Subject: Radio-controlled snow plow robot for footpaths

We supply winter equipment to housing estates and hospitals, and we want to offer a small battery snow plow robot that a caretaker steers by radio from close by. Footpaths are still shovelled by hand, because our compact tractors don't fit them. We expect to place 60 a year.

The gates are 900 mm clear. Each pass should leave a strip at least 700 mm wide that also covers the robot's own tracks. Snow can be pushed to the end of a path. It has to turn round on a path 1.6 m wide and ride in a lift car 1.4 m deep, with the blade in any position. It may weigh 110 kg at most.

On the level it should push steadily with 200 N and reach at least 1.0 m/s. It must climb 1:12 ramps and hold there without power. The blade edge should follow hollows 25 mm deep. It should rise 150 mm clear of the ground within 10 s, with 3 kg of snow clinging to it.

One charge should give an hour of passes and returns. The sites already have 24 V, 5 A mobility chargers with XLR plugs, and the robot is stored and charged overnight in unheated sheds. It works down to -15 °C, in wet snow and road salt.

Loss of radio must stop it. There must also be a stop control on the machine, at least 500 mm above the ground. People will lean on it, so allow for 300 N from a hand on its top.

We take it that you have a general fabrication and machine shop, with moulders, foundries, platers, printing bureaus, electronics assemblers and the usual component distributors within reach.

# The design

**What the paths ask for**

The gate and the strip bound the blade between 700 and 900 mm. A push of 200 N is the working load. The structure has to survive more, because the wheels can stall against something solid. I budget 90 kg, but adding up the pieces comes nearer 98 kg, so loads and balance use 98. A 1:12 ramp then takes 98 × 9.81 / 12 = 80 N.

**Two driven wheels and a caster**

Four driven wheels would grip better, but they scrub sideways in every turn. At 98 kg on bare paving, with friction 0.7, a 500 mm wheelbase and a 628 mm track, turning takes 0.7 × 961 × 0.25 / 0.628 = 268 N a side. That is 52 N·m at a 195 mm wheel radius, 2.7 times what plowing needs. Two driven wheels in front and one caster behind turn about the axle's middle without scrubbing. The furthest point is then the corner of the raised blade, 693 mm out, so the robot turns within 1.39 m.

The blade stands square to the direction of travel and is 810 mm wide, against 732 mm over the tyres. An angled blade would cast snow aside, but at 30° it would need 732 / cos 30° = 845 mm just to cover the tyres, and a second pivot. Snow may go to the path's end, so neither is worth it.

**Keeping the tail down**

The blade hangs far ahead of the axle. Seven 30 mm steel plates under the tail, about 18 kg, bring the estimated centre of mass to 72 mm behind the axle. The caster runs 502 mm behind, so it carries 72 / 502 = 14% of the weight. Without the plates the centre would lie about 27 mm behind, leaving 5% on the caster. The drive wheels keep about 830 N.

**Wheels straight on wheelchair gearmotors**

A chain drive would allow a free choice of ratio, but it would run in salt and slush. Instead each wheel sits on the shaft of a bought 24 V, 250 W wheelchair gearmotor with a spring brake. Plowing takes 100 N × 0.195 = 19.5 N·m a wheel, against 25 rated and 55 peak. Rated torque gives 2 × 25 / 0.195 = 256 N, and a stall gives 564 N. At 62 rpm the robot does 1.27 m/s.

The wheel's middle stands 44 mm beyond the shaft's shoulder. At 415 N that bends the 17 mm shaft to 38 MPa. It also stands 126 mm outside the rail, which puts 52 N·m of twist into the 25 × 25 × 2 rail: 25 MPa even if one end takes it all. Six M6 screws hold each gear case up against its motor plate.

**A blade that floats and still lifts**

The blade swings on a 16 mm rod, 277 mm above the ground. With the edge on the ground, a 200 N push also presses it down with 200 × 275 / 338 = 163 N, and that takes weight off the drive wheels. In deep snow the blade must therefore be carried.

A cable winch would lift and float, but its rope would freeze. I use a self-locking linear actuator with 40 mm of stroke, and give its rod pin a slot with 20 mm of travel. With the rod out, the blade follows the ground. With the rod drawn in, the pin reaches the slot's end and carries it.

At ground level the actuator's lever is 55 mm. Lifting against the rated push takes 256 × 0.275 = 70 N·m, plus about 34 for blade and snow, so 104 / 0.055 = 1.9 kN of the rated 2.5 kN. In a stall the screw holds 3.4 kN, against 4.5 kN allowed. It cannot lift in a stall, since its peak is 3 kN.

The edge travels from 32 mm below ground to 205 mm above. At the bottom, the arm's heel meets the mount plate, so a blow bypasses the actuator.

**Blade, arm and mount**

The blade is 2.5 mm S355, rolled to a 335 mm radius with a flat lip. With the blade fully down, its edge stands 94 mm below the carrier behind it. In a stall that gives 564 × 94 = 53 N·m, or about 210 MPa if only the 240 mm over the carrier resists. The arm, carrier and mount plate are S355 too. Five M10 bolts hold the mount. The fifth, just below the actuator's eye, leads its pull into the post.

**Controls above the spray**

A box on the battery cover would be simpler, but would have to come off for every battery job. A 60 mm square post carries it instead, with its floor 549 mm up and the stop button at 586 mm. A plain 16 mm button has a 12 mm cap, which is poor for gloved hands, so this one has a red 40 mm mushroom head, and latches. The 300 N hand load at the back edge gives 35 MPa in the post's notched foot and 84 MPa in the 5 mm plate under the box.

The power switch and stop button sit in series. They alone feed the contactor, brake coils, lift relays and gate drivers, so opening either one applies the brakes. The receiver has a fail-safe.

**Batteries for a cold shed**

Lithium iron phosphate would be lighter, but it must not be charged below freezing. Two sealed 12 V, 28 Ah lead-acid blocks accept a cold shed, and their mass helps grip. They stand in a folded tray under a steel bar, whose nose lies behind the post to keep it hooked when the batteries slide forward.

**How 60 a year are made**

That number pays for no moulds or press tools. Plates are laser cut, except the 30 mm weights, which are plasma cut; tray, cover, arm and box are then folded, which asks for one thickness a piece and reliefs at closed corners. Blade, carrier and pads are rolled. Rails and post are sawn tube, and the hubs, caster stem and sleeve are turned. The frame is MIG welded in a jig and powder coated; hubs, steel spacers, pivot rod and battery bar are zinc plated. The box and lid are aluminium. Wheels, bearings, gearmotors and actuator are bought.

**Leads, assembly and service**

Motor leads enter the tray through grommets. Five leads climb inside the post and enter the box through a split seal. The 60 A fuse sits on the battery bar. Supply and motor plugs on the board are of opposite hands, and brakes, lift, charger and tap each have their own kind.

The welded frame receives its weights and caster, then mount, arm and actuator, gearmotors and wheels, box and board, batteries, blade, and last the fuses, cover and lid. One wing screw frees the battery cover, two screws free the lid, and two bolts free the blade.

**Check against the brief**

- Gate and strip: met, 810 mm.
- Turning: met, 1.39 m.
- Length: met, 1,195 mm with the blade up, 1,103 mm with its edge on the ground.
- Mass: 98 kg on estimate, and about 103 with the larger batteries, against 110 allowed; to be weighed.
- Push: 256 N at rated torque leaves 56 N, or 6% of the weight, for rolling resistance; met if a tow test on scraped snow stays below that. Grip needs 200 / 830 = 0.24 on snow with the blade carried, and more while it floats. Packed snow gives rubber some 0.2 to 0.3, so the tyres may need chains; to be tested.
- Speed: met, 1.27 m/s with the edge no more than 26 mm up; with the blade higher the robot only crawls.
- Ramp: climbing needs 8 N·m a wheel, met. Plowing uphill at 280 N exceeds rated torque, so only in bursts. Brake holding is to be tested.
- Blade: met, 32 mm down and 205 mm up; the full stroke takes 40 / 6 = 6.7 s.
- One hour: an estimated 18 Ah against 15 Ah used, so met when warm. At -15 °C about a third is lost, which leaves some 50 minutes: missed. The batteries must grow to at least 28 × 15 / (18 × 2/3) = 35 Ah, which costs about 5 kg, a larger tray and 1.4 h more charging. Such blocks are usually some 196 mm wide, against 166, so the tray, its cover, the motor leads and the batteries' way out past the left wheel have to be worked out anew. The 35 Ah leave nothing over, so an hour's run at -15 °C must confirm the size.
- Charging: the box's floor has an XLR socket for the sites' chargers. They take 28 / 5 = 5.6 h, or 35 / 5 = 7 h with the larger batteries, plus the final slow stage; the night is to be tested.
- Stop control: met, 586 mm. Radio-loss stop is to be tested.
- Hand load: met in post and plate, 84 MPa at most against the 235 of S235, with the hand over the middle of the rear wall; the lid, the box's corners and the post's weld to the front plate are to be proof loaded.
- Salt and wet: to be tested, and so are gearmotors, actuator and electronics at -15 °C. Melt can enter round the post, so the tray has drains.

I see two weak spots, and both stay open. The blade has no trip, so a kerb or slab joint met at speed bends it. Near kerbs the robot must crawl, but slab joints can lie anywhere, so the blade needs a sprung trip, whose weight adds to the 103 kg. With the blade raised, a stop on the spring brakes, or an ordinary stop down a 1:12 ramp with snow on the blade, can dip the nose onto the blade before the robot settles back. A potentiometer inside the actuator, out of the salt, therefore tells the controller how far the rod is drawn in. Once the rod carries the edge more than 26 mm above the ground, or a core of its lead breaks, the controller holds the robot to a crawl, at a speed to be set by braking tests down a ramp with snow on the blade; trips with the blade up take longer, and the buyer has yet to be asked whether they may.

The model that follows doesn't yet have the larger batteries, the trip, or the firmware on which the crawl and the radio-loss stop depend. No robot should be released without them, or before the crawl's speed is set.

design.py (build123d, millimetres) builds the pieces and their assembly, and ends with product, the parts list, where each made piece names the folder of its shop programs. Its other words: bodies: what moves as one, the first standing still; joins: how the copies of a body hold; joints: a tree, each at 0 in the pose drawn; stops: copies that meet at the end of a range; loops: pins that close a linkage; rolls: how it runs on the floor; cables: drawn only; order: each copy with the way it comes from, and how far; show: about six seconds of the product at work; along: threaded on before the wire is fixed; yearly: how many are made in a year; spec: the ratings, loads, sizes and flows of such a product; turn: leaves its place by turning; drives: what moves each axis; tools: tool points with their payload. Part 1 of 3:

FILE: design.py
"""Radio-controlled three-wheel snow plow. It drives toward -y; its right wheel is at -x."""

import functools
import math

from build123d import *


# Plate, sheet and tube
PLATE, THICK_PLATE, SHEET, THIN_SHEET = 5, 8, 3, 1.5
SHEET_BEND, THIN_BEND = 3, 2.5  # inside radii
SEAM, RELIEF = 0.5, 1.5  # gap between flanges at a folded corner, and the relief under it
SLIP = 0.2  # play a side where a piece passes through a cut opening
CORNER = 3
CLEAR = {3: 3.4, 4: 4.5, 5: 5.5, 6: 6.6, 8: 9, 10: 11, 12: 12.5}  # clearance holes

# Drive wheels
AXLE_Z, WHEEL_X = 195, 314
RIM_R, BEAD_R, WELL_R, RIM_HALF, BEAD_HALF, RIM_WALL = 114, 101.5, 90, 49, 44, 2.5  # 8 x 3.5 inch rim
DISC_X, DISC_T = 314, 4
WHEEL_PCD, WHEEL_BOLT, WHEEL_TURN = 101.6, 8, 9  # four small bolts on 4 inches: a plain disc wheel, without the coned seats of a trailer wheel
VALVE_AT, VALVE_D, VALVE_LEAN = 14, 11.3, 12  # TR412 valve hole
LUGS, LUG_HALF, LUG_SWEEP, LUG_W, LUG_STAGGER, KNOB_LAG = 32, 25, 16, 14, 3, 5
CARCASS = [(RIM_R, BEAD_HALF), (128, 49), (146, 49.5), (167, 41), (180, 26), (186, 0)]  # radius, half width
TREAD = [(143, 52), (172, 48), (186, 43), (192.5, 30), (AXLE_Z, 9)]
MOULD_SEAM = 1  # a ridge round the middle of the tread
HUB_X, HUB_D, PILOT_D, PILOT_L, FLANGE_D = 270, 45, 36, 13, 128
HUB_L = DISC_X - THICK_PLATE - HUB_X + PILOT_L
SHAFT_D, KEY, KEY_L, KEY_AT, KEY_SUNK, KEYWAY_TO = 17, 6, 36, 24, 3.5, 11.3  # 17 mm wheelchair shaft, DIN 6885 key

# Frame: the rails rise toward the tail, and the gearmotors hang under them
RAKE = 8.5
RAIL, RAIL_WALL, RAIL_R, RAIL_X, RAIL_FROM, RAIL_L = 25, 2, 3, 188, -84, 345
MOUNT_H = 86  # gear case face above the axle
RAIL_H = MOUNT_H + PLATE + RAIL / 2
FRONT_W, FRONT_H, FRONT_Y, FRONT_Z = 452, 163, -83, 182  # y of its back, z of its lower edge
MOTOR_PLATE_W, MOTOR_PLATE_L, MOTOR_PLATE_AT = 90, 116, -6
MOTOR_BOLTS = [(x, y) for x in (-30, 30) for y in (-38, 0, 38)]
CROSS_Y, CROSS_TOP = 218, 346  # front face and top of the cross tube
CROSS_L = 2 * RAIL_X - RAIL
POST, POST_WALL, POST_R, POST_FOOT = 60, 3, 5, 290
POST_Y = FRONT_Y + POST / 2
POST_NOTCH_TOP, POST_NOTCH_DEEP = 367, 27.5  # clears the front battery and lets the harness in
POST_PLATE, POST_PLATE_Y, STUD_PITCH, HARNESS_D = (116, 216), -3, (90, 170), 42  # the plate bears the box nearly from wall to wall
TRAY_W, TRAY_BACK, TRAY_SIDE_H, TRAY_BACK_H = 184, 209, 105, 197
TRAY_FLOOR = FRONT_Z + SHEET
LEAD_Y, LEAD_Z, LEAD_HOLE = -62, 210, 24  # motor leads enter the tray, and their plugs pass
CLIP_Y, CLIP_DROP, CLIP_W, CLIP_T, CLIP_STUD = 115, 13, 12, 1.5, 4  # a P-clip on each side holds them
TAIL_W, TAIL_T, TAIL_HORN, CHEEK_X, CHEEK_END, CHEEK_DROP = 50, 6, 10, 15, 342, 40
CHEEK_FOOT, RIB_H = 18, 18  # a rib under the middle of the tail plate carries the caster
TAIL_Y, TAIL_Z = CROSS_Y + RAIL, CROSS_TOP - TAIL_T

# Counterweight for the blade: seven plates under the tail, one between its cheeks and three on each side
WEIGHT_T, WEIGHT_STACK, WEIGHT_FRONT, WEIGHT_TOP, WEIGHT_KNEE, WEIGHT_TIP, WEIGHT_ROOM = 30, 3, 220, 319, 285, 283, 10  # room: for the caster's tyre as it swings forward
WEIGHT_ROD, WEIGHT_ROD_L, WEIGHT_RODS = 10, 260, [(240, 235), (295, 290)]
WEIGHT_X = CHEEK_X + PLATE + WEIGHT_STACK * WEIGHT_T  # the jig leaves the middle plate a few tenths between the cheeks, which the rods draw shut

# Caster
CASTER_Y, TRAIL, CASTER_R, CASTER_RIM_R, CASTER_HUB = 437, 65, 130, 80, 56
SLEEVE_D, SLEEVE_Z, SLEEVE_L, SLEEVE_BORE, SLEEVE_HEAD = 48, 284, 94, 37, 24  # head: room for the nut under the cap
SWIVEL_BEARING, WHEEL_BEARING = (20, 42, 12, 27), (12, 32, 10, 18.4)  # 6004, 6201: bore, outside, width, inner ring
FORK_W, FORK_L, FORK_TOP, FORK_KNEE, FORK_EYE, CROWN_T = 86, 54, 280, 42, 16, 8
STEM_COLLAR, STEM_SPIGOT, STEM_THREAD, STEM_THREAD_L = 26, 16, 12, 24
CASTER_BLOCKS, CASTER_BOLT, CASTER_BOLT_L, SPACER_D, TIGHT = 36, 12, 110, 18, 0.02
SLEEVE_SEAT, STEM_SLIDE = SWIVEL_BEARING[1] - TIGHT, SWIVEL_BEARING[0] - TIGHT  # N7 and g6: the stem slides in, and its nut clamps the inner rings
UPPER_BEARING_Z = SLEEVE_Z + SLEEVE_L - SLEEVE_HEAD - SWIVEL_BEARING[2]

# Battery cover and batteries
COVER_W, COVER_FRONT, COVER_BACK, COVER_TOP, COVER_SIDE, COVER_LIP = 190, -77, 212, 395, 160, 38
NOTCH_W, NOTCH_BACK = 64, -15
TAB_Z, TAB_H, TAB_IN, TAB_TAPER = 292, 20, 5, (4, 2)  # tapered tabs hook into the front plate
REST_Y, REST_Z = -30, COVER_TOP - COVER_SIDE - CLIP_STUD / 2  # a stud on each side of the tray bears the cover at the height of its slots
TONGUE_W, WING_Y, WING_SCREW, WING_SCREW_L, WING_HOLE = 40, 306, 5, 8, 7
BATTERY, BATTERY_POST = (166, 125, 175), (68, 45, 1)  # 12 V 28 Ah block, 175 +-2 high, with M6 inserts
BATTERY_Y = [TRAY_BACK - PLATE - BATTERY[1] * k for k in (1.5, 0.5)]
BATTERY_TOP = TRAY_FLOOR + BATTERY[2]
BAR_X, BAR_W, BAR_T, BAR_TONGUE, TIE_Y, TIE_L = -44, 24, 6, 16, -54, 210  # battery hold-down
BAR_NOSE, NOSE_PLAY, BAR_SWING = 12, 1, 3  # the bar is hooked in, then swung until its nose lies behind the post, which keeps its tongue in the slot
BAR_FOAM, SIDE_FOAM, SIDE_FOAM_Z, FOAM_BEVEL = (20, 240, 10), (20, 240, 8), 272, (8, 4)  # squeezed to 6.5 under the bar and to 6 at the sides
BAR_Z = BATTERY_TOP + 6.5
FUSE_Y, FUSE_PITCH = 90, 60

# Blade mount, push arm and blade
MOUNT_Y, MOUNT_T = FRONT_Y - PLATE, 6
MOUNT_FACE = MOUNT_Y - MOUNT_T
MOUNT_W, MOUNT_FOOT_W, MOUNT_TOP, MOUNT_KNEE, MOUNT_Z = 316, 256, 322, 290, 211
MOUNT_BOLT, MOUNT_BOLTS = 10, [(side * x, z) for x, z in ((138, 302), (110, 230)) for side in (-1, 1)]
CLEVIS_BOLT_Z = 330  # a fifth bolt, behind the actuator's eye, takes its pull into the post
MOUNT_HOLES = MOUNT_BOLTS + [(0, CLEVIS_BOLT_Z)]
SOCKET_X, SOCKET_Z, SOCKET_D, SOCKET_ROOM = 44, 265, 12, 22  # M12 plug for the attachment
PIVOT_Y, PIVOT_Z, PIVOT_D, PIVOT_THREAD, PIVOT_END, PIVOT_NECK = -133, 277, 16, 12, 22, (9.5, 3)
EAR_X, EAR_R, EAR_DROP = 79.5, 16, 30
PIVOT_SHOULDER = EAR_X + PLATE + 0.5
PIVOT_L = 2 * (PIVOT_SHOULDER + PIVOT_END)
CLEVIS_W, CLEVIS_TOP, CLEVIS_H, CLEVIS_R = 39, 360, 55, 10  # the cheeks run down the plate as ribs
PIN_D, PIN_L, PIN_THREAD, PIN_END, PIN_HEAD = 8, 40, 6, 11, (13, 5.5, 4)  # ISO 7379 shoulder screw: its nut seats on the shoulder, and leaves the cheeks straight
ARM_W, ARM_H, ARM_SLOPE, ARM_BEND, HEEL = 152, 45, 15, 6, 10
KNUCKLE_D, KNUCKLE_L, KNUCKLE_X, BUSH_D, BUSH_L, BUSH_FLANGE = 25, 35, 42, 20, 20, 2  # ISO 2795 bushes
BLADE_W, BLADE_T, BLADE_R, BLADE_LIP, BLADE_LAND = 810, 2.5, 335, 68, 0.8
BLADE_BELLY, BLADE_Z, BLADE_UP, BLADE_DOWN = -381, 282, 25.5, 37  # hindmost line of its face; degrees of roll above and below it
BLADE_Y = BLADE_BELLY - BLADE_R
BLADE_BOLT, BLADE_BOLT_X, BLADE_BOLT_DOWN = 10, 97, 15.5
PAD_W, PAD_H, PAD_TIP, PAD_T = 56, 124, 17, 6
CARRIER_W, CARRIER_ARC, CARRIER_T = 240, 30, 4
CARRIER_R = BLADE_R + BLADE_T + CARRIER_T
LUG_FOOT, LUG_R = 62, 11
FLOAT, RUN_ON = 20, 3  # the rod's pin has a slot, so the blade follows the ground up and down; the rod runs on in it to its limit switch
LIFT_LEVEL, LIFT_DOWN = -4, -10  # the edge lies on level ground; it reaches 32 below it

# Lift actuator
EYE_Y, EYE_Z, EYE_D, EYE_W = -124, 341, 8.2, 20
ACTUATOR_SLOPE, ACTUATOR_L, STROKE = 20, 232, 40  # length between the pins; the stroke lifts the edge 200, from where a nose dive still rights itself
GEAR_FROM, GEAR_TO, GEAR_W, CAN_OFFSET, CAN_D, CAN_TO = 13, 42, 41, 35, 38, 138
CAN_SCREWS, CAN_SCREW_L = (-13, 13), 8
CAN_PILOT, RELIEF_STUB, RELIEF_AT = (18, 5), (8, 5), (-6, CAN_OFFSET + GEAR_W / 2, 24)
TUBE_W, TUBE_H, TUBE_TO, ROD_D, ROD_L = 36, 30, 160, 20, 150  # the lugs float clear of the tube at full lift
ROD_Y = EYE_Y - ACTUATOR_L * math.cos(math.radians(ACTUATOR_SLOPE))
ROD_Z = EYE_Z - ACTUATOR_L * math.sin(math.radians(ACTUATOR_SLOPE))
EYE_SPACER, PIN_HOLE = 6, PIN_D + 2 * SLIP

# Wheelchair gearmotor, about its output shaft
CASE_W, CASE_R, CASE_NOSE = 76, 56, 74
MOTOR_H, MOTOR_D = 14, 98
MOTOR_FROM, BELL_FROM, BRAKE_FROM, BRAKE_TO = 92, 212, 230, 300

# Control box
LID_W, LID_L, LID_H, LID_TOP, BOX_Y = 312, 246, 36, 639, -8
BOX_W, BOX_L, BOX_Z = 306, 240, 549
CORNER_TAB = 10  # the seam lies beside the corner
GASKET_T, GASKET_SQUEEZE, GASKET_W, LIP_SQUEEZE = 6, 2, 10, 0.3
BOX_H = LID_TOP - THIN_SHEET - GASKET_T + GASKET_SQUEEZE - BOX_Z
BOX_FLOOR, BOX_BACK, BOX_FRONT = BOX_Z + THIN_SHEET, BOX_Y + BOX_L / 2, BOX_Y - BOX_L / 2
POST_TOP = BOX_Z - PLATE
LID_SCREW, LID_SCREW_Z, RIVET_NUT_D, RIVET_NUT_L = 5, 616, 7, 17
LID_WASHER = (5.3, 14, 2)
BREATHER_X, BREATHER_Z, BREATHER_HOLE = 126, 594, 6
AERIAL_AT, AERIAL_D, AERIAL_OUT, AERIAL_HOLE = (138, -12), 1.5, 33, 6  # a quarter wave of it hangs under the metal box
SWITCH_X, SWITCH_Z, SWITCH_D, SWITCH_PLATE = 106, 590, 12, (28, 24, 0.8)
STOP_X, STOP_Z, STOP_D, STOP_HEAD = 27, 586, 16, 40  # a mushroom head, for gloved hands
CHARGE_AT, CHARGE_D, CHARGE_SCREWS = (122, 42), 24, [(-9.5, 12), (9.5, -12)]  # XLR D-size cut-out
CONTACTOR_AT, CONTACTOR_PITCH, CONTACTOR_H, POLE_PITCH = (-105, -70), 66, 36, 24
GYRO_AT, GYRO_PITCH, RECEIVER_AT = (78, -66), 40, (126, -62)
TAP_FUSE_AT, TAP_FUSE_PITCH = (-68, -45), 44
BOARD_AT, BOARD_W, BOARD_L, BOARD_T, STANDOFF_H, STANDOFF_D = (-42, 55), 200, 96, 1.6, 10, 4.2
BRIDGE_X, BRIDGE_Y, SPREADER, GAP_PAD_T = 60, -16.5, (52, 23, 6), 3  # under each H-bridge a block and a pad, squeezed to 2.5, lead its heat into the floor
BOARD_HOLE_D, BOARD_HOLES = 3.2, [(x, y) for x in (-95, -24, 24, 95) for y in (-43, 43)] + [(x, -1) for x in (-BRIDGE_X, BRIDGE_X)]
BOARD_TOP = BOX_Z + STANDOFF_H + BOARD_T
BOX_STUD, BOX_STUDS = 6, [(x * STUD_PITCH[0] / 2, y * STUD_PITCH[1] / 2) for x in (-1, 1) for y in (-1, 1)]
POWER_LEAD, MOTOR_LEAD, LIFT_LEAD, SIGNAL_LEAD = 5.5, 9, 5, 3
HARNESS = {"right": (-10, POST_Y, MOTOR_LEAD), "left": (10, POST_Y, MOTOR_LEAD), "plus": (-8, -65, POWER_LEAD), "minus": (0, -42, POWER_LEAD), "lift": (8, -42, LIFT_LEAD)}  # x, y, diameter

# ISO 4017 and 10511: across flats, head height, nut height, lock nut height. ISO 7089: bore, outside, thickness
HEX = {4: (7, 2.8, 3.2, 5), 6: (10, 4, 5.2, 7), 8: (13, 5.3, 6.8, 9.2), 10: (16, 6.4, 8.4, 11.4), 12: (18, 7.5, 10.8, 14.4)}
WASHER = {6: (6.4, 12, 1.6), 10: (10.5, 20, 2), 12: (13, 24, 2.5)}
LOCK_WASHER = {6: (6.5, 10.8, 1.8), 8: (8.7, 13.5, 2.5)}  # DIN 25201 wedge-locking pairs
BASE = (Align.CENTER, Align.CENTER, Align.MIN)
HANG = (Align.CENTER, Align.CENTER, Align.MAX)


def polar(radius, angle, about=(0, 0)):
    return about[0] + radius * math.cos(math.radians(angle)), about[1] + radius * math.sin(math.radians(angle))


def turned(point, angle):
    return polar(math.hypot(*point), math.degrees(math.atan2(point[1], point[0])) + angle)


def tangent(point, centre, radius, side):
    """Where a line from point touches the circle; side 1 passes it counter-clockwise."""
    far = math.dist(point, centre)
    return polar(radius, math.degrees(math.atan2(point[1] - centre[1], point[0] - centre[0]) + side * math.acos(radius / far)), centre)


def folded(plane, points, thickness, radius):
    """The section of a folded sheet, from the corners of its middle line."""
    with BuildSketch(plane) as section:
        with BuildLine():
            FilletPolyline(*points, radius=radius + thickness / 2)
        trace(line_width=thickness)
    return section.sketch


def rolled(plane, radius, thickness, start, sweep):
    """The section of a rolled sheet of that inside radius."""
    with BuildSketch(plane) as section:
        with BuildLine():
            CenterArc((0, 0), radius + thickness / 2, start, sweep)
        trace(line_width=thickness)
    return section.sketch


def lug_outline(corners, centre, radius, plane=Plane.XY):
    """Straight edges through the corners, counter-clockwise, closed round an eye."""
    onto, off = tangent(corners[-1], centre, radius, 1), tangent(corners[0], centre, radius, -1)
    with BuildSketch(plane) as outline:
        with BuildLine():
            edges = Polyline(off, *corners, onto)
            TangentArc(onto, off, tangent=edges % 1)
        make_face()
    return outline.sketch


def profile(points):
    """A half section (radius, z) to be revolved about z."""
    with BuildSketch(Plane.XZ) as half:
        Polygon(*points, align=None)
    return half.sketch


def square_tube(size, wall, radius):
    with BuildSketch() as section:
        RectangleRounded(size, size, radius)
        RectangleRounded(size - 2 * wall, size - 2 * wall, radius - wall, mode=Mode.SUBTRACT)
    return section.sketch


# Frame

RAIL_WINDOW_Z = AXLE_Z + RAIL_H / math.cos(math.radians(RAKE)) + (FRONT_Y - PLATE / 2) * math.tan(math.radians(RAKE))
RAIL_WINDOW = (25.8, 26.8)  # the rail is jigged against its inner edge
RAIL_WINDOW_X = RAIL_X + (RAIL_WINDOW[0] - RAIL) / 2
TAB_X = (COVER_W - THIN_SHEET) / 2


def make_front_plate():
    with BuildPart() as plate:
        with BuildSketch():
            RectangleRounded(FRONT_W, FRONT_H, CORNER, align=(Align.CENTER, Align.MIN))
            with Locations((-RAIL_WINDOW_X, RAIL_WINDOW_Z - FRONT_Z), (RAIL_WINDOW_X, RAIL_WINDOW_Z - FRONT_Z)):
                RectangleRounded(*RAIL_WINDOW, RAIL_R - 1, mode=Mode.SUBTRACT)
            with Locations([(x, TAB_Z + TAB_H / 2 - FRONT_Z) for x in (-TAB_X, TAB_X)]):
                RectangleRounded(PLATE, TAB_H + 1, 1, mode=Mode.SUBTRACT)
            with Locations([(x, z - FRONT_Z) for x, z in MOUNT_HOLES]):
                Circle(CLEAR[MOUNT_BOLT] / 2, mode=Mode.SUBTRACT)
            with Locations((SOCKET_X, SOCKET_Z - FRONT_Z)):
                Circle(CLEAR[SOCKET_D] / 2, mode=Mode.SUBTRACT)
        extrude(amount=PLATE)
    return plate.part


def make_rail():
    with BuildPart() as rail:
        extrude(square_tube(RAIL, RAIL_WALL, RAIL_R), amount=RAIL_L)
    return rail.part


VENT_D = 4


def make_cross_tube():
    with BuildPart() as tube:
        extrude(square_tube(RAIL, RAIL_WALL, RAIL_R), amount=CROSS_L / 2, both=True)
        with Locations(Plane.XZ):  # weld vent and drain
            Cylinder(VENT_D / 2, RAIL, align=BASE, mode=Mode.SUBTRACT)
    return tube.part


def make_motor_plate():
    with BuildPart() as plate:
        with BuildSketch():
            RectangleRounded(MOTOR_PLATE_W, MOTOR_PLATE_L, CORNER)
            with Locations(MOTOR_BOLTS):
                Circle(CLEAR[6] / 2, mode=Mode.SUBTRACT)
        extrude(amount=PLATE)
    return plate.part


def make_post():
    with BuildPart() as post:
        extrude(square_tube(POST, POST_WALL, POST_R), amount=POST_TOP - POST_FOOT)
        with Locations((0, POST / 2 - POST_NOTCH_DEEP, 0)):
            Box(POST, POST_NOTCH_DEEP, POST_NOTCH_TOP - POST_FOOT, align=(Align.CENTER, Align.MIN, Align.MIN), mode=Mode.SUBTRACT)
        with Locations(Plane.XZ * Location((0, CLEVIS_BOLT_Z - POST_FOOT))):
            Cylinder(CLEAR[MOUNT_BOLT] / 2, POST, align=BASE, mode=Mode.SUBTRACT)
    return post.part


def make_post_plate():
    with BuildPart() as plate:
        with BuildSketch():
            RectangleRounded(*POST_PLATE, 4 * CORNER)
            with Locations((0, POST_Y - POST_PLATE_Y)):
                Circle(HARNESS_D / 2 + PLATE, mode=Mode.SUBTRACT)
            with Locations(BOX_STUDS):
                Circle(BOX_STUD / 2 + 0.5, mode=Mode.SUBTRACT)
        extrude(amount=PLATE)
    return plate.part


TRAY_L = TRAY_BACK + SHEET - FRONT_Y
DRAIN_D, DRAINS = 8, [(x, y) for x in (-62, 62) for y in (18, 250)]  # the front pair lies open, ahead of the batteries
TRAY_STUDS = [(y - FRONT_Y, z - FRONT_Z) for y, z in ((CLIP_Y, LEAD_Z - CLIP_DROP), (REST_Y, REST_Z))]


def make_tray():
    """Origin under the middle of its front edge."""
    side, mid = (TRAY_W - SHEET) / 2, SHEET / 2
    with BuildPart() as tray:
        extrude(folded(Plane.XZ, [(-side, TRAY_SIDE_H), (-side, mid), (side, mid), (side, TRAY_SIDE_H)], SHEET, SHEET_BEND), amount=TRAY_L, dir=(0, 1, 0))
        with Locations(Plane.YZ * Location((LEAD_Y - FRONT_Y, LEAD_Z - FRONT_Z))):
            Cylinder(LEAD_HOLE / 2, TRAY_W, mode=Mode.SUBTRACT)
        with Locations(Plane.YZ), Locations(TRAY_STUDS):
            Cylinder(CLIP_STUD / 2, TRAY_W, mode=Mode.SUBTRACT)
        with Locations(DRAINS):
            Hole(DRAIN_D / 2)
        with Locations((BAR_X, TIE_Y - FRONT_Y)):
            Hole(CLEAR[6] / 2)
    return tray.part


def make_tray_back():
    """It stands in the tray; the hold-down bar hooks into its slot."""
    with BuildPart() as back:
        with BuildSketch():
            RectangleRounded(TRAY_W - 2 * SHEET, TRAY_BACK_H, SHEET_BEND + 1, align=(Align.CENTER, Align.MIN))
            with Locations((BAR_X, BAR_Z + BAR_T - TRAY_FLOOR)):
                Rectangle(BAR_TONGUE + 1, BAR_T + 1, align=(Align.CENTER, Align.MAX), mode=Mode.SUBTRACT)
        extrude(amount=PLATE)
    return back.part


def tail_cheek_corners():
    """From the top of the tail beam's root: along the tail, and up."""
    under, wall, floor = CROSS_TOP - RAIL - TAIL_Z, TRAY_BACK - TAIL_Y, TRAY_FLOOR - TAIL_Z
    end = CHEEK_END - TAIL_Y
    return [(0, 0), (0, under), (wall, under), (wall, floor), (wall + CHEEK_FOOT, floor), (end, -CHEEK_DROP), (end, 0)]


WEIGHT_HOLES = [(y - TAIL_Y, z - TAIL_Z) for y, z in WEIGHT_RODS]


def make_tail_cheek():
    with BuildPart() as cheek:
        with BuildSketch():
            Polygon(*tail_cheek_corners(), align=None)
            with Locations(WEIGHT_HOLES):
                Circle(CLEAR[WEIGHT_ROD] / 2, mode=Mode.SUBTRACT)
        extrude(amount=PLATE)
    return cheek.part


def make_tail_weight():
    """From the same origin as the cheeks."""
    axle = CASTER_Y - TRAIL
    corners = [(WEIGHT_FRONT, TRAY_FLOOR), (axle, TRAY_FLOOR), (axle, WEIGHT_TIP), (WEIGHT_KNEE, WEIGHT_TOP), (WEIGHT_FRONT, WEIGHT_TOP)]
    with BuildPart() as weight:
        with BuildSketch() as outline:
            Polygon(*[(y - TAIL_Y, z - TAIL_Z) for y, z in corners], align=None)
            with Locations((axle - TAIL_Y, CASTER_R - TAIL_Z)):
                Circle(CASTER_R + WEIGHT_ROOM, mode=Mode.SUBTRACT)
            fillet(outline.vertices(), CORNER)
            with Locations(WEIGHT_HOLES):
                Circle(CLEAR[WEIGHT_ROD] / 2, mode=Mode.SUBTRACT)
        extrude(amount=WEIGHT_T)
    return weight.part


def make_tail_rib():
    """From the cross tube to the sleeve; the notch clears the wing screw."""
    with BuildPart() as rib:
        with BuildSketch():
            Rectangle(CASTER_Y - SLEEVE_D / 2 - TAIL_Y, RIB_H, align=(Align.MIN, Align.MAX))
            with Locations((WING_Y - TAIL_Y, 0)):
                Circle(WING_SCREW, mode=Mode.SUBTRACT)
        extrude(amount=THICK_PLATE)
    return rib.part


def make_tail_plate():
    with BuildPart() as plate:
        with BuildSketch():
            Rectangle(TAIL_W, CASTER_Y - TAIL_HORN - TAIL_Y, align=(Align.CENTER, Align.MIN))
            with Locations((0, CASTER_Y - TAIL_Y)):
                Circle(SLEEVE_D / 2 + SLIP / 2, mode=Mode.SUBTRACT)
            with Locations((0, WING_Y - TAIL_Y)):
                Circle(WING_SCREW / 2, mode=Mode.SUBTRACT)
        extrude(amount=TAIL_T)
    return plate.part


# Caster

LEAD_IN = 0.5


def make_sleeve():
    """Seats for two 6004 bearings."""
    seat, width = SLEEVE_SEAT / 2, SWIVEL_BEARING[2]
    with BuildPart() as sleeve:
        Cylinder(SLEEVE_D / 2, SLEEVE_L, align=BASE)
        Cylinder(SLEEVE_BORE / 2, SLEEVE_L, align=BASE, mode=Mode.SUBTRACT)
        Cylinder(seat, width, align=BASE, mode=Mode.SUBTRACT)
        with Locations((0, 0, SLEEVE_L)):
            Cylinder(seat, SLEEVE_HEAD + width, align=HANG, mode=Mode.SUBTRACT)
        ends = sleeve.edges().filter_by(GeomType.CIRCLE).group_by(Axis.Z)
        chamfer(ends[0] + ends[-1], LEAD_IN)
    return sleeve.part


STEM_JOURNAL = SLEEVE_Z - FORK_TOP
STEM_SHOULDER = UPPER_BEARING_Z + SWIVEL_BEARING[2] - 1 - FORK_TOP
STEM_TAIL, STEM_NECK = CROWN_T + 4, (9.5, 3)


def make_stem():
    """Origin on the fork's top."""
    with BuildPart() as stem:
        Cylinder(STEM_SPIGOT / 2, STEM_TAIL, align=HANG)
        Cylinder(STEM_COLLAR / 2, STEM_JOURNAL, align=BASE)
        Cylinder(STEM_SLIDE / 2, STEM_SHOULDER, align=BASE)
        chamfer(stem.edges().group_by(Axis.Z)[-1], LEAD_IN)
        with Locations((0, 0, STEM_SHOULDER)):
            Cylinder(STEM_NECK[0] / 2, STEM_NECK[1], align=BASE)
        with Locations((0, 0, STEM_SHOULDER + STEM_NECK[1])):
            Cylinder(STEM_THREAD / 2, STEM_THREAD_L - STEM_NECK[1], align=BASE)
        ends = stem.edges().filter_by(GeomType.CIRCLE).group_by(Axis.Z)
        chamfer(ends[0] + ends[-1], 1.2)
    return stem.part


def make_fork_crown():
    with BuildPart() as crown:
        with BuildSketch():
            Rectangle(FORK_W, FORK_L)
            Circle((STEM_SPIGOT + SLIP) / 2, mode=Mode.SUBTRACT)
        extrude(amount=CROWN_T)
    return crown.part


def make_fork_leg():
    """Aft and up from the middle of its top edge."""
    axle = (TRAIL, CASTER_R - FORK_TOP + CROWN_T)
    with BuildPart() as leg:
        extrude(lug_outline([(FORK_L / 2, -FORK_KNEE), (FORK_L / 2, 0), (-FORK_L / 2, 0), (-FORK_L / 2, -FORK_KNEE)], axle, FORK_EYE), amount=PLATE)
        with Locations(axle):
            Hole(CLEAR[CASTER_BOLT] / 2)
    return leg.part


def ring(bore, outside, length, edge=0):
    with BuildPart() as tube:
        with BuildSketch():
            Circle(outside / 2)
            Circle(bore / 2, mode=Mode.SUBTRACT)
        extrude(amount=length)
        if edge:
            chamfer(tube.edges().filter_by(GeomType.CIRCLE), edge)
    return tube.part


EDGE = 0.3
STEM_SPACER = (20.5, 25, UPPER_BEARING_Z - SLEEVE_Z - SWIVEL_BEARING[2])  # bore, outside, length
STEM_WASHER = (12.5, STEM_COLLAR, 6)  # thick enough to bridge from the nut to the inner ring
HUB_SPACER = (12.2, SPACER_D, CASTER_HUB - 2 * WHEEL_BEARING[2])
AXLE_SPACER = (12.2, SPACER_D, (FORK_W - CASTER_HUB) / 2 - PLATE)
KNUCKLE = (BUSH_D, KNUCKLE_D, KNUCKLE_L)


def make_stem_spacer():
    return ring(*STEM_SPACER, EDGE)


def make_stem_washer():
    return ring(*STEM_WASHER, EDGE)


def make_hub_spacer():
    return ring(*HUB_SPACER, EDGE)


def make_axle_spacer():
    return ring(*AXLE_SPACER, EDGE)


def make_sleeve_cap():
    # its ribs are drawn as one skirt
    skirt = SWIVEL_BEARING[1] / 2 + 0.5
    with BuildPart() as cap:
        revolve(profile([(0, 2), (skirt - 2, 2), (skirt - 2, -8), (skirt - 1, -8), (skirt, -6), (skirt, 0), (SLEEVE_D / 2 - 1, 0), (SLEEVE_D / 2 - 1, 4), (0, 4)]), Axis.Z)
        fillet(cap.edges().group_by(Axis.Z)[-1], 1.5)
    return cap.part


def make_caster_rim():
    # two pressed halves, back to back on a hub tube, drawn as one solid
    seat, hub = CASTER_RIM_R - 10, (WHEEL_BEARING[1] - TIGHT) / 2
    half = [(hub - 2, CASTER_HUB / 2 - WHEEL_BEARING[2]), (hub, CASTER_HUB / 2 - WHEEL_BEARING[2]), (hub, CASTER_HUB / 2), (hub + 3, CASTER_HUB / 2), (hub + 3, 16), (hub + 12, 13), (seat - 14, 10),
            (seat - 4, 16), (seat - 2, 27), (CASTER_RIM_R - 2, 30), (CASTER_RIM_R, 29), (CASTER_RIM_R, 27), (seat, 25)]
    with BuildPart() as rim:
        revolve(profile([(r, -z) for r, z in half] + half[::-1]), Axis.Z)
    return rim.part


def make_caster_tyre():
    seat = CASTER_RIM_R - 10
    wall = [(CASTER_RIM_R, 27), (100, 34), (118, 30), (127, 18), (CASTER_R, 0)]
    with BuildPart() as tyre:
        with BuildSketch(Plane.XZ):
            with BuildLine():
                Spline(*wall, *[(r, -z) for r, z in wall[-2::-1]])
                Polyline((CASTER_RIM_R, -27), (seat, -25), (seat, 25), wall[0])
            make_face()
            with Locations([(r, side * z) for r, z in ((130, 6), (127.5, 18)) for side in (-1, 1)]):  # ribbed tread
                Rectangle(7, 2.5, mode=Mode.SUBTRACT)
        revolve(axis=Axis.Z)
        for z, wide, deep, start in ((0, 12, 3, 0), (-19, 26, 5, 5), (19, 26, 5, 5)):  # cut across into blocks
            with Locations((0, 0, z)), PolarLocations(CASTER_R, CASTER_BLOCKS, start):
                Box(2 * deep, 3, wide, mode=Mode.SUBTRACT)
    return tyre.part


# Drive wheels and gearmotors

def make_hub():
    with BuildPart() as hub:
        Cylinder(HUB_D / 2, HUB_L - PILOT_L, align=BASE)
        Cylinder(PILOT_D / 2, HUB_L, align=BASE)
        Cylinder(SHAFT_D / 2, HUB_L, align=BASE, mode=Mode.SUBTRACT)
        ends = hub.edges().filter_by(GeomType.CIRCLE).group_by(Axis.Z)
        chamfer(ends[0] + ends[-1], LEAD_IN)
        Box(KEYWAY_TO, KEY, HUB_L, align=(Align.MIN, Align.CENTER, Align.MIN), mode=Mode.SUBTRACT)
    return hub.part


def make_hub_flange():
    with BuildPart() as flange:
        with BuildSketch():
            Circle(FLANGE_D / 2)
            Circle(PILOT_D / 2 + SLIP / 2, mode=Mode.SUBTRACT)
            with PolarLocations(WHEEL_PCD / 2, 4):
                Circle(WHEEL_BOLT / 2, mode=Mode.SUBTRACT)
        extrude(amount=THICK_PLATE)
    return flange.part


VALVE_PLACE = Rot(0, 0, 45) * Pos(WELL_R - RIM_WALL, 0, VALVE_AT) * Rot(0, VALVE_LEAN - 90, 0)


def make_rim():
    seat = [(WELL_R - 2, 5), (WELL_R + 2, 20), (BEAD_R, 25), (BEAD_R, BEAD_HALF), (RIM_R - 2, BEAD_HALF), (RIM_R, BEAD_HALF + 2), (RIM_R, RIM_HALF)]
    face = [(RIM_R - 3, RIM_HALF), (RIM_R - 5, BEAD_HALF + 3), (BEAD_R + 1, BEAD_HALF + RIM_WALL), (BEAD_R - RIM_WALL, BEAD_HALF - 2), (BEAD_R - RIM_WALL, 27), (WELL_R - 0.5, 21.5), (WELL_R - 2 - RIM_WALL, 5)]
    with BuildPart() as rim:
        revolve(profile([(r, -z) for r, z in seat[::-1]] + seat + face + [(r, -z) for r, z in face[::-1]]), Axis.Z)
        with BuildSketch(Plane.XY.offset(DISC_X - WHEEL_X)):
            Circle(WELL_R - 3)
            Circle(PILOT_D / 2 + SLIP, mode=Mode.SUBTRACT)
            with PolarLocations(WHEEL_PCD / 2, 4):
                Circle(CLEAR[WHEEL_BOLT] / 2, mode=Mode.SUBTRACT)
        extrude(amount=DISC_T)
        with Locations(VALVE_PLACE):
            Cylinder(VALVE_D / 2, 10, mode=Mode.SUBTRACT)
    return rim.part


def make_valve():
    with BuildPart() as valve:
        revolve(profile([(0, -4), (VALVE_D / 2, -4), (VALVE_D / 2, 1), (7, 1.5), (5, 8), (4, 20), (5, 20), (5, 31), (4, 32), (0, 32)]), Axis.Z)
    return valve.part


def tread_room():
    """What lugs may fill, from just under the carcass's skin to the tread."""
    root = [(r - 3, max(z - 3, 0)) for r, z in CARCASS[2:]]
    return profile(TREAD + [(r, -z) for r, z in TREAD[::-1] + root[:-1]] + root[::-1])


def chevron(stagger):
    """A grooved lug, standing on +x."""
    with BuildPart() as lug:
        for deep, grow, mode in ((170, 0, Mode.ADD), (AXLE_Z - 6, -4.5, Mode.SUBTRACT)):
            half, wide = LUG_HALF + grow, LUG_W / 2 + grow
            back = LUG_SWEEP * half / LUG_HALF
            with BuildSketch(Plane.YZ.offset(deep)):
                with Locations((LUG_SWEEP / 4, stagger)):
                    Polygon((wide, 0), (wide - back, half), (-wide - back, half), (-wide, 0), (-wide - back, -half), (wide - back, -half), align=None)
            extrude(amount=30, mode=mode)
        extrude(tread_room(), amount=30, both=True, mode=Mode.INTERSECT)
    return lug.part


def shoulder_knobs():
    """A hollow knob on each shoulder, with a rib down the side wall."""
    with BuildPart() as knobs:
        for (r, z), size, mode in (((179, 42.5), (30, 17, 20), Mode.ADD), ((158, 47), (20, 6, 14), Mode.ADD), ((189, 38), (12, 8, 5), Mode.SUBTRACT)):
            with Locations((r, 0, z), (r, 0, -z)):
                Box(*size, mode=mode)
        extrude(tread_room(), amount=30, both=True, mode=Mode.INTERSECT)
    return knobs.part


def make_tyre():
    inside = [(r - 7 * (r > 150), z - 7 * (z > 10)) for r, z in CARCASS]
    with BuildPart() as tyre:
        with BuildSketch(Plane.XZ):
            with BuildLine():
                for side in (-1, 1):
                    for wall in (CARCASS, inside):
                        for k in (0, 2):
                            ThreePointArc(*[(r, side * z) for r, z in wall[k:k + 3]])
                    Polyline(*[(r, side * z) for r, z in (CARCASS[0], (BEAD_R, BEAD_HALF), (BEAD_R, BEAD_HALF - 11), inside[0])])
                for wall in (CARCASS, inside):
                    ThreePointArc(wall[4], wall[5], (wall[4][0], -wall[4][1]))
            make_face()
            with Locations(CARCASS[-1]):
                Rectangle(2 * MOULD_SEAM, MOULD_SEAM)
        revolve(axis=Axis.Z)
        lugs, knobs = [chevron(LUG_STAGGER), chevron(-LUG_STAGGER)], shoulder_knobs()
        add([Rot(0, 0, k * 360 / LUGS) * piece for k in range(LUGS) for piece in (lugs[k % 2], Rot(0, 0, -KNOB_LAG) * knobs)])
    return tyre.part


@functools.cache
def make_left_gear_case():
    """Worm and spur stage in a die-cast case. The shaft leaves along +x, the motor points to +y."""
    with BuildPart() as case:
        with BuildSketch(Plane.YZ):
            Circle(CASE_R)
            with Locations((MOTOR_PLATE_AT, MOUNT_H - 8)):
                RectangleRounded(2 * CASE_R - 12, MOUNT_H - 8, 6, align=(Align.CENTER, Align.MAX))
        extrude(amount=CASE_W / 2 - 5, both=True)
        fillet(case.faces().filter_by(Axis.X).edges().filter_by(GeomType.CIRCLE).filter_by(lambda e: e.radius > 50), 4)
        with BuildSketch(Plane.YZ):  # the joint of its two halves, with the screw lugs
            Circle(CASE_R + 3)
            with PolarLocations(CASE_R + 3, 4, 170, 160, endpoint=True):
                Circle(7)
        extrude(amount=6, both=True)
        with Locations([(x, y + MOTOR_PLATE_AT, MOUNT_H) for x, y in MOTOR_BOLTS]):
            Cylinder(CASE_W / 2 - MOTOR_BOLTS[-1][0], 34, align=HANG)
            Hole(3, 16)
        with Locations(Plane((0, MOTOR_FROM, MOTOR_H), z_dir=(0, -1, 0))):  # worm barrel and motor flange
            Cylinder(MOTOR_D / 2, 10, align=BASE)
            Cone(MOTOR_D / 2 - 6, 26, 46, align=BASE)
        with Locations(Plane.YZ):
            Cone(34, 22, CASE_NOSE, align=BASE)
            with PolarLocations(0, 6, 30):
                Box(CASE_R - 8, 4, CASE_W / 2 + 2, align=(Align.MIN, Align.CENTER, Align.MIN))
            Cylinder(24, CASE_W / 2 + 4, align=HANG)
            with Locations((0, 0, -CASE_W / 2 - 4)):  # freewheel lever
                Cylinder(8, 8, align=HANG)
            with Locations((0, 26, -CASE_W / 2 - 9)):
                Box(10, 60, 3, align=HANG)
            Cylinder(12.55, CASE_NOSE, align=BASE, mode=Mode.SUBTRACT)
    return case.part


def make_right_gear_case():
    with BuildPart() as case:
        add(make_left_gear_case())
        mirror(about=Plane.YZ, mode=Mode.REPLACE)
    return case.part


def make_motor_can():
    with BuildPart() as can:
        Cylinder(MOTOR_D / 2, BELL_FROM - MOTOR_FROM, align=BASE)
        chamfer(can.edges().filter_by(GeomType.CIRCLE), 1)
    return can.part


def make_motor_bell():
    """Brush holder ring; the lead leaves on x."""
    with BuildPart() as bell:
        Cylinder(MOTOR_D / 2, BRAKE_FROM - BELL_FROM, align=BASE)
        with Locations(Plane.YZ.offset(0) * Location((0, (BRAKE_FROM - BELL_FROM) / 2))):
            Cylinder(8, MOTOR_D + 6)
    return bell.part


def make_brake_cover():
    length = BRAKE_TO - BRAKE_FROM
    with BuildPart() as cover:
        revolve(profile([(0, 0), (MOTOR_D / 2, 0), (MOTOR_D / 2 - 1, length - 10), (30, length - 8), (29, length), (0, length)]), Axis.Z)
        fillet(cover.edges().filter_by(GeomType.CIRCLE).filter_by(lambda e: abs(e.radius - MOTOR_D / 2 + 1) < 0.1), 9)
        fillet(cover.edges().group_by(Axis.Z)[-1], 3)
    return cover.part


SHAFT_SHOULDER = HUB_X - RAIL_X
SHAFT_SEAT, SHAFT_END = SHAFT_SHOULDER + HUB_L - 2, SHAFT_SHOULDER + HUB_L + 20


def make_output_shaft():
    with BuildPart() as shaft:
        Cylinder(12.5, SHAFT_SHOULDER, align=BASE)
        Cylinder(SHAFT_D / 2 - 0.015, SHAFT_SEAT, align=BASE)
        chamfer(shaft.edges().group_by(Axis.Z)[-1], LEAD_IN)
        Cylinder(6, SHAFT_END, align=BASE)
        chamfer(shaft.edges().group_by(Axis.Z)[-1], 1)
        with BuildSketch(Plane.YZ.offset(SHAFT_D / 2 - KEY_SUNK)):
            with Locations((0, SHAFT_SHOULDER + KEY_AT)):
                SlotOverall(KEY_L, KEY, rotation=90)
        extrude(amount=KEY, mode=Mode.SUBTRACT)
    return shaft.part


def make_key():
    with BuildPart() as key:
        with BuildSketch(Plane.YZ):
            SlotOverall(KEY_L, KEY, rotation=90)
        extrude(amount=KEY)
    return key.part


# Blade mount. The side plates are drawn forward (x) and up (y) from their pin.

def mount_corners():
    half = [(MOUNT_FOOT_W / 2, MOUNT_Z), (MOUNT_W / 2, MOUNT_KNEE), (MOUNT_W / 2, MOUNT_TOP), (CLEVIS_W / 2, MOUNT_TOP), (CLEVIS_W / 2, CLEVIS_TOP)]
    return [(x, z - MOUNT_Z) for x, z in half + [(-x, z) for x, z in half[::-1]]]


def make_mount_plate():
    with BuildPart() as plate:
        with BuildSketch() as outline:
            Polygon(*mount_corners(), align=None)
            fillet(outline.vertices().filter_by(lambda v: abs(v.X) > CLEVIS_W), CORNER)
            fillet(outline.vertices().filter_by(lambda v: abs(v.X) < CLEVIS_W).group_by(Axis.Y)[0], 3 * CORNER)
            with Locations([(x, z - MOUNT_Z) for x, z in MOUNT_HOLES]):
                Circle(CLEAR[MOUNT_BOLT] / 2, mode=Mode.SUBTRACT)
            with Locations((SOCKET_X, SOCKET_Z - MOUNT_Z)):
                Circle(SOCKET_ROOM / 2, mode=Mode.SUBTRACT)
        extrude(amount=MOUNT_T)
    return plate.part


EAR_CORNERS = [(PIVOT_Y - MOUNT_FACE, EAR_R), (PIVOT_Y - MOUNT_FACE, -EAR_DROP)]
EAR_HOLE = PIVOT_D + 0.3
CLEVIS_CORNERS = [(EYE_Y - MOUNT_FACE, CLEVIS_TOP - EYE_Z), (EYE_Y - MOUNT_FACE, CLEVIS_TOP - CLEVIS_H - EYE_Z)]


def make_pivot_ear():
    with BuildPart() as ear:
        extrude(lug_outline(EAR_CORNERS, (0, 0), EAR_R), amount=PLATE)
        Hole(EAR_HOLE / 2)
    return ear.part


def make_clevis_cheek():
    with BuildPart() as cheek:
        extrude(lug_outline(CLEVIS_CORNERS, (0, 0), CLEVIS_R), amount=SHEET)
        Hole(PIN_HOLE / 2)
    return cheek.part


def make_pivot_rod():
    """The nuts tighten on its shoulders, and leave the ears straight."""
    with BuildPart() as rod:
        Cylinder(PIVOT_D / 2, 2 * PIVOT_SHOULDER)
        chamfer(rod.edges().filter_by(GeomType.CIRCLE), EDGE)
        Cylinder(PIVOT_NECK[0] / 2, PIVOT_L)
        with Locations(Plane.XY.offset(PIVOT_L / 2), Plane.YX.offset(PIVOT_L / 2)):
            Cylinder(PIVOT_THREAD / 2, PIVOT_END - PIVOT_NECK[1], align=HANG)
        ends = rod.edges().filter_by(GeomType.CIRCLE).group_by(Axis.Z)
        chamfer(ends[0] + ends[-1], 1.2)
    return rod.part


# Push arm and blade. The arm is drawn from the pivot: y along its web, z square to it.

ROLL_CENTRE = turned((PIVOT_Y - BLADE_Y, BLADE_Z - PIVOT_Z), ARM_SLOPE)
ROD_EYE = turned((PIVOT_Y - ROD_Y, ROD_Z - PIVOT_Z), ARM_SLOPE)


def on_carrier(height):
    """The point of the carrier's back at that height over the middle of the web."""
    return ROLL_CENTRE[0] - math.sqrt(CARRIER_R**2 - (height - ROLL_CENTRE[1]) ** 2), height


def arm_flange_corners():
    """Counter-clockwise from the knuckle. The heel meets the mount plate when the blade hangs over a hollow."""
    straight, web_end, tilt = -SHEET / 2 - ARM_BEND, on_carrier(SHEET / 2)[0], math.radians(ARM_SLOPE - LIFT_DOWN)
    heel = [((PIVOT_Y - MOUNT_FACE - z * math.sin(tilt)) / math.cos(tilt), z) for z in (HEEL - ARM_H, -ARM_H)]
    return [(0, -KNUCKLE_D / 2), *heel, on_carrier(-ARM_H), on_carrier(2 * straight), (web_end, straight), (web_end, SHEET / 2), (KNUCKLE_D / 2, SHEET / 2), (KNUCKLE_D / 2, straight), polar(KNUCKLE_D / 2, -50)]


def make_push_arm():
    half, corners = (ARM_W - SHEET) / 2, arm_flange_corners()
    with BuildPart() as arm:
        extrude(folded(Plane.XZ, [(-half, -ARM_H), (-half, 0), (half, 0), (half, -ARM_H)], SHEET, ARM_BEND), amount=CARRIER_R, both=True)
        with BuildSketch(Plane.YZ):
            with BuildLine():
                Polyline(*corners[:4])
                RadiusArc(corners[3], corners[4], CARRIER_R)
                Polyline(*corners[4:])
                RadiusArc(corners[-1], corners[0], KNUCKLE_D / 2)
            make_face()
        extrude(amount=ARM_W, both=True, mode=Mode.INTERSECT)
    return arm.part


def make_knuckle():
    return ring(*KNUCKLE, LEAD_IN)


def make_bush():
    with BuildPart() as bush:
        Cylinder(BUSH_D / 2 + BUSH_FLANGE, BUSH_FLANGE, align=BASE)
        Cylinder(BUSH_D / 2 + 0.025, BUSH_L - BUSH_FLANGE, align=HANG)  # s7 in an H7 bore
        Hole(PIVOT_D / 2 + 0.04)  # its bore is drawn as it is once pressed in
        chamfer(bush.edges().group_by(Axis.Z)[0], EDGE)
    return bush.part


def lift_lug_corners():
    foot = on_carrier(SHEET / 2)
    return [(foot[0] - LUG_FOOT, foot[1]), foot, on_carrier(ROD_EYE[1] + LUG_R + 3)]


def make_lift_lug():
    corners = lift_lug_corners()
    onto, off = tangent(corners[-1], ROD_EYE, LUG_R, 1), tangent(corners[0], ROD_EYE, LUG_R, -1)
    with BuildPart() as lug:
        with BuildSketch():
            with BuildLine():
                Polyline(off, *corners[:2])
                RadiusArc(corners[1], corners[2], CARRIER_R)
                Line(corners[2], onto)
                RadiusArc(onto, off, -LUG_R)
            make_face()
            with Locations(polar(FLOAT / 2, ARM_SLOPE - ACTUATOR_SLOPE, ROD_EYE)):
                SlotCenterToCenter(FLOAT, PIN_HOLE, ARM_SLOPE - ACTUATOR_SLOPE, mode=Mode.SUBTRACT)
        extrude(amount=SHEET)
    return lug.part


def make_carrier():
    """Origin on the axis of the roll; the bolts point along -z."""
    with BuildPart() as carrier:
        extrude(rolled(Plane.YZ, CARRIER_R - CARRIER_T, CARRIER_T, -90 - CARRIER_ARC / 2, CARRIER_ARC), amount=CARRIER_W / 2, both=True)
        with Locations((-BLADE_BOLT_X, 0), (BLADE_BOLT_X, 0)):
            Cylinder(CLEAR[BLADE_BOLT] / 2, 2 * CARRIER_R, align=HANG, mode=Mode.SUBTRACT)
    return carrier.part


def make_blade():
    """The back of its flat lip lies on z = 0, and the roll begins at y = 0."""
    axis = Plane.YZ * Location((0, BLADE_R + BLADE_T))
    with BuildPart() as blade:
        extrude(rolled(Plane(axis), BLADE_R, BLADE_T, -90, BLADE_DOWN + BLADE_UP), amount=BLADE_W / 2, both=True)
        with BuildSketch(Plane.YZ):  # lip, with its scraping edge bevelled underneath
            Polygon((0, 0), (0, BLADE_T), (-BLADE_LIP, BLADE_T), (-BLADE_LIP, BLADE_T - BLADE_LAND), (BLADE_T - BLADE_LAND - BLADE_LIP, 0), align=None)
        extrude(amount=BLADE_W / 2, both=True)
        with Locations([Location((x, 0, BLADE_R + BLADE_T), (BLADE_DOWN - BLADE_BOLT_DOWN, 0, 0)) for x in (-BLADE_BOLT_X, BLADE_BOLT_X)]):
            Cylinder(CLEAR[BLADE_BOLT] / 2, 2 * BLADE_R, align=HANG, mode=Mode.SUBTRACT)
    return blade.part


def oval(width, height, tip):
    """A four-arc oval: the radius of its flanks, and the corner where flank and tip meet."""
    centre = height / 2 - tip
    flank = (centre**2 + (width / 2) ** 2 - tip**2) / (width - 2 * tip)
    return flank, polar(tip, math.degrees(math.atan2(centre, flank - width / 2)), (0, centre))


def make_pad():
    """Origin on the axis of the roll; its bolt points along -z."""
    flank, (x, y) = oval(PAD_W, PAD_H, PAD_TIP)
    with BuildPart(mode=Mode.PRIVATE) as blank:
        extrude(rolled(Plane.YZ, BLADE_R - PAD_T, PAD_T, -110, 40), amount=PAD_W, both=True)
        with BuildSketch():
            with BuildLine():
                for way in (1, -1):
                    RadiusArc((way * x, -way * y), (way * x, way * y), -flank)
                    RadiusArc((way * x, way * y), (-way * x, way * y), -PAD_TIP)
            make_face()
        extrude(amount=-2 * BLADE_R, mode=Mode.INTERSECT)
    with BuildPart() as pad:
        thicken(blank.faces().sort_by(SortBy.AREA)[-2:].sort_by(Axis.Z)[0], -PAD_T)
        Cylinder(CLEAR[BLADE_BOLT] / 2, 2 * BLADE_R, align=HANG, mode=Mode.SUBTRACT)
    return pad.part


# Lift actuator: z from its rear eye along the rod, y toward its motor

def make_actuator_case():
    with BuildPart() as case:
        with BuildSketch(Plane.XY.offset(GEAR_FROM)):
            with Locations((0, CAN_OFFSET / 2 + 1)):
                RectangleRounded(GEAR_W, CAN_OFFSET + GEAR_W - 2, 14)
        extrude(amount=GEAR_TO - GEAR_FROM)
        fillet(case.edges().group_by(Axis.Z)[0], 3)
        with BuildSketch(Plane.XY.offset(GEAR_TO - 9)):  # gasket seam
            with Locations((0, CAN_OFFSET / 2 + 1)):
                Rectangle(2 * GEAR_W, 3 * GEAR_W)
                RectangleRounded(GEAR_W - 1.6, CAN_OFFSET + GEAR_W - 3.6, 13.2, mode=Mode.SUBTRACT)
        extrude(amount=1, mode=Mode.SUBTRACT)
        with BuildSketch(Plane.XY.offset(GEAR_TO)):
            RectangleRounded(TUBE_W, TUBE_H, 10)
        extrude(amount=TUBE_TO - GEAR_TO)
        chamfer(case.edges().group_by(Axis.Z)[-1], 2)
        with Locations((0, CAN_OFFSET, GEAR_TO)):
            Hole(CAN_PILOT[0] / 2, CAN_PILOT[1] + 1)
        with Locations([(0, CAN_OFFSET + y, GEAR_TO) for y in CAN_SCREWS]):
            Hole(1.5, CAN_SCREW_L + 2)
        with Locations(Plane(RELIEF_AT, z_dir=(0, -1, 0))):
            Cylinder(RELIEF_STUB[0] / 2, RELIEF_STUB[1], align=BASE, mode=Mode.SUBTRACT)
        with Locations((0, 0, TUBE_TO)):
            Cylinder(ROD_D / 2 + 0.05, TUBE_TO - GEAR_TO, align=HANG, mode=Mode.SUBTRACT)
        with BuildSketch(Plane.YZ):
            Circle(9)
            Rectangle(18, GEAR_FROM, align=(Align.CENTER, Align.MIN))
            Circle(EYE_D / 2, mode=Mode.SUBTRACT)
        extrude(amount=EYE_W / 2, both=True)
    return case.part


def make_actuator_motor():
    length = CAN_TO - GEAR_TO
    with BuildPart() as motor:
        Cylinder(CAN_D / 2, length, align=BASE)
        fillet(motor.edges().group_by(Axis.Z)[-1], 2)
        Cylinder(CAN_PILOT[0] / 2, CAN_PILOT[1], align=HANG)
        with Locations((0, 0, length)):
            Cone(7, 5.5, 3.5, align=BASE)
        with Locations([(0, y, length) for y in CAN_SCREWS]):  # tie screws
            Cylinder(2.8, 2, align=BASE)
            Cylinder(1.5, length + CAN_SCREW_L, align=HANG)
    return motor.part


def make_actuator_rod():
    """Origin in its eye."""
    with BuildPart() as rod:
        with Locations((0, 0, 9)):
            Cylinder(ROD_D / 2, ROD_L, align=HANG)
        chamfer(rod.edges().group_by(Axis.Z)[-1], 2)
        with Locations(Plane.YZ):
            Cylinder(EYE_D / 2, ROD_D, mode=Mode.SUBTRACT)
    return rod.part


def make_eye_pin():
    with BuildPart() as pin:
        add(round_screw(PIN_D - 0.03, PIN_L, *PIN_HEAD))
        Cylinder(PIN_THREAD / 2, PIN_L + PIN_END, align=HANG)
        chamfer(pin.edges().group_by(Axis.Z)[0], LEAD_IN)
    return pin.part


def make_strain_relief():
    with BuildPart() as boot:
        with Locations((0, 4, 0)):
            Box(12, 8, 11)
        fillet(boot.edges().group_by(Axis.Y)[-1], 3)
        with Locations(Plane.XZ):
            Cylinder(RELIEF_STUB[0] / 2 + 0.15, RELIEF_STUB[1], align=BASE)
    return boot.part


# Battery cover

TONGUE_END = WING_Y + 12

def tab_corners():
    """Aft from the axle, and up from the cover's top."""
    tip, middle = FRONT_Y - TAB_IN, TAB_Z + TAB_H / 2 - COVER_TOP
    half = [(COVER_FRONT, TAB_H / 2), (tip + TAB_TAPER[0], TAB_H / 2), (tip, TAB_H / 2 - TAB_TAPER[1])]
    return [(y, middle + z) for y, z in half + [(y, -z) for y, z in half[::-1]]]


def make_cover():
    """Origin on its top, over the axle."""
    t, mid, half, bend = THIN_SHEET, THIN_SHEET / 2, COVER_W / 2, THIN_SHEET + THIN_BEND
    foot = CROSS_TOP + mid - COVER_TOP
    with BuildPart() as cover:
        sides = folded(Plane.XZ.offset(-COVER_FRONT - bend), [(mid - half, -COVER_SIDE), (mid - half, -mid), (half - mid, -mid), (half - mid, -COVER_SIDE)], t, THIN_BEND)
        extrude(sides, amount=COVER_BACK - COVER_FRONT - 2 * bend, dir=(0, 1, 0))
        lips = [(COVER_FRONT + mid, -COVER_LIP), (COVER_FRONT + mid, -mid), (COVER_BACK - mid, -mid), (COVER_BACK - mid, -COVER_LIP)]
        extrude(folded(Plane.YZ, lips, t, THIN_BEND), amount=half - bend, both=True)
        extrude(folded(Plane.YZ, [lips[-1], (COVER_BACK - mid, foot), (TONGUE_END, foot)], t, THIN_BEND), amount=TONGUE_W / 2, both=True)
        with Locations([(0, y, -bend - RELIEF) for y in (COVER_FRONT + mid, COVER_BACK - mid)]):  # lips and sides close the corners
            Box(COVER_W - 2 * (t + SEAM), t, COVER_LIP - bend - RELIEF, align=HANG)
        with Locations([(x, (COVER_FRONT + COVER_BACK) / 2, -bend - RELIEF) for x in (-TAB_X, TAB_X)]):
            Box(t, COVER_BACK - COVER_FRONT, COVER_SIDE - bend - RELIEF, align=HANG)
        with BuildSketch(Plane.YZ.offset(-TAB_X), Plane.YZ.offset(TAB_X)):
            Polygon(*tab_corners(), align=None)
        extrude(amount=mid, both=True)
        with Locations((0, NOTCH_BACK, 0)):
            Box(NOTCH_W, NOTCH_BACK - COVER_FRONT, COVER_LIP, align=(Align.CENTER, Align.MAX, Align.MAX), mode=Mode.SUBTRACT)
        with Locations((0, WING_Y)):
            Hole(WING_HOLE / 2)
    return cover.part


def make_wing_screw():
    with BuildPart() as screw:
        Cylinder(WING_SCREW / 2, WING_SCREW_L, align=HANG)
        Cone(5, 4, 5, align=BASE)
        with BuildSketch(Plane.XZ) as wings:
            Polygon((-3, 1), (3, 1), (11, 5), (11, 10), (6, 10), (2, 4), (-2, 4), (-6, 10), (-11, 10), (-11, 5), align=None)
            fillet(wings.vertices().group_by(Axis.Y)[-1], 2)
        extrude(amount=1, both=True)
    return screw.part


def make_battery():
    x, y, high = BATTERY_POST
    with BuildPart() as battery:
        with BuildSketch():
            RectangleRounded(BATTERY[0] - 2, BATTERY[1] - 2, 4)
        extrude(amount=BATTERY[2])
        with BuildSketch(Plane.XY.offset(BATTERY[2])):  # lid
            RectangleRounded(*BATTERY[:2], 5)
        extrude(amount=-18)
        with Locations((-x, y, BATTERY[2] + high), (x, y, BATTERY[2] + high)):
            Cylinder(7, high, align=HANG)
            Hole(3, 12)
    return battery.part


def bar_corners():
    """From the tie bolt toward the tongue that hooks into the tray."""
    shoulder, end = TRAY_BACK - PLATE - LEAD_IN - TIE_Y, TRAY_BACK - TIE_Y
    half = [(BAR_W / 2, -BAR_W / 2), (BAR_W / 2, shoulder), (BAR_TONGUE / 2, shoulder), (BAR_TONGUE / 2, end)]
    return half + [(-x, y) for x, y in half[::-1]]


FUSE_SCREWS = [(0, FUSE_Y - TIE_Y + side * FUSE_PITCH / 2) for side in (-1, 1)]


def make_hold_down():
    with BuildPart() as bar:
        with BuildSketch() as outline:
            Polygon(*bar_corners(), align=None)
            fillet(outline.vertices().group_by(Axis.Y)[0], CORNER)
            with Locations((BAR_W / 2, POST_Y + POST / 2 + NOSE_PLAY - TIE_Y)):
                Rectangle(BAR_NOSE, BAR_NOSE, align=Align.MIN)
            Circle(CLEAR[6] / 2, mode=Mode.SUBTRACT)
            with Locations(FUSE_SCREWS):
                Circle(2, mode=Mode.SUBTRACT)
        extrude(amount=BAR_T)
    return bar.part


def plain_rod(d, length, align):
    with BuildPart() as rod:
        Cylinder(d / 2, length, align=align)
    return rod.part


def strip(size):
    with BuildPart() as piece:
        Box(*size, align=BASE)
    return piece.part


def make_side_foam():
    """Its upper edge, at +x, is bevelled to let the batteries in."""
    wide, long, thick = SIDE_FOAM
    with BuildPart() as foam:
        with BuildSketch(Plane.XZ):
            Polygon((-wide / 2, 0), (wide / 2, 0), (wide / 2, thick - FOAM_BEVEL[1]), (wide / 2 - FOAM_BEVEL[0], thick), (-wide / 2, thick), align=None)
        extrude(amount=long / 2, both=True)
    return foam.part


def make_lead_clip():
    """Origin on the wall, in its stud's hole; the lead runs along y, at +x."""
    with BuildPart() as clip:
        with BuildSketch(Plane.XZ):
            with Locations((CLIP_DROP, MOTOR_LEAD / 2 + CLIP_T)):
                Circle(MOTOR_LEAD / 2 + CLIP_T)
            with Locations((-CLIP_W / 2, 0)):
                Rectangle(CLIP_DROP + CLIP_W / 2, CLIP_T, align=Align.MIN)
            with Locations((CLIP_DROP, MOTOR_LEAD / 2 + CLIP_T)):
                Circle(MOTOR_LEAD / 2, mode=Mode.SUBTRACT)
        extrude(amount=CLIP_W / 2, both=True)
        Hole(CLEAR[CLIP_STUD] / 2)
    return clip.part


# Control box

def pan(width, length, height):
    """Four walls folded up from a floor; tabs of the side walls wrap the corners."""
    # seams and corner reliefs are TIG welded shut, and drawn as folded, without the weld
    t, mid, bend = THIN_SHEET, THIN_SHEET / 2, THIN_SHEET + THIN_BEND
    x, y, butt = width / 2 - mid, length / 2 - mid, width / 2 - bend - CORNER_TAB
    with BuildPart() as folded_pan:
        extrude(folded(Plane.XZ, [(-x, height), (-x, mid), (x, mid), (x, height)], t, THIN_BEND), amount=length / 2 - bend, both=True)
        extrude(folded(Plane.YZ, [(-y, height), (-y, mid), (y, mid), (y, height)], t, THIN_BEND), amount=butt - SEAM, both=True)
        extrude(folded(Plane.YZ, [(-y, bend + RELIEF - SEAM), (-y, mid), (y, mid), (y, bend + RELIEF - SEAM)], t, THIN_BEND), amount=width / 2 - bend, both=True)
        for side in (-1, 1):
            wrap = folded(Plane.XY.offset(height), [(side * butt, -y), (side * x, -y), (side * x, y), (side * butt, y)], t, THIN_BEND)
            extrude(wrap, amount=height - bend - RELIEF, dir=(0, 0, -1))
    return folded_pan.part


FEET = [(x, y + side * pitch / 2) for (x, y), pitch in ((CONTACTOR_AT, CONTACTOR_PITCH), (GYRO_AT, GYRO_PITCH), (TAP_FUSE_AT, TAP_FUSE_PITCH)) for side in (-1, 1)]


def box_floor_holes():
    """x, y and diameter, from the middle of the floor."""
    holes = [(0, POST_Y, HARNESS_D), (*CHARGE_AT, CHARGE_D), (*AERIAL_AT, AERIAL_HOLE)]
    holes += [(CHARGE_AT[0] + x, CHARGE_AT[1] + y, CLEAR[3]) for x, y in CHARGE_SCREWS]
    holes += [(x, y, CLEAR[4]) for x, y in FEET]
    return [(x, y - BOX_Y, d) for x, y, d in holes]
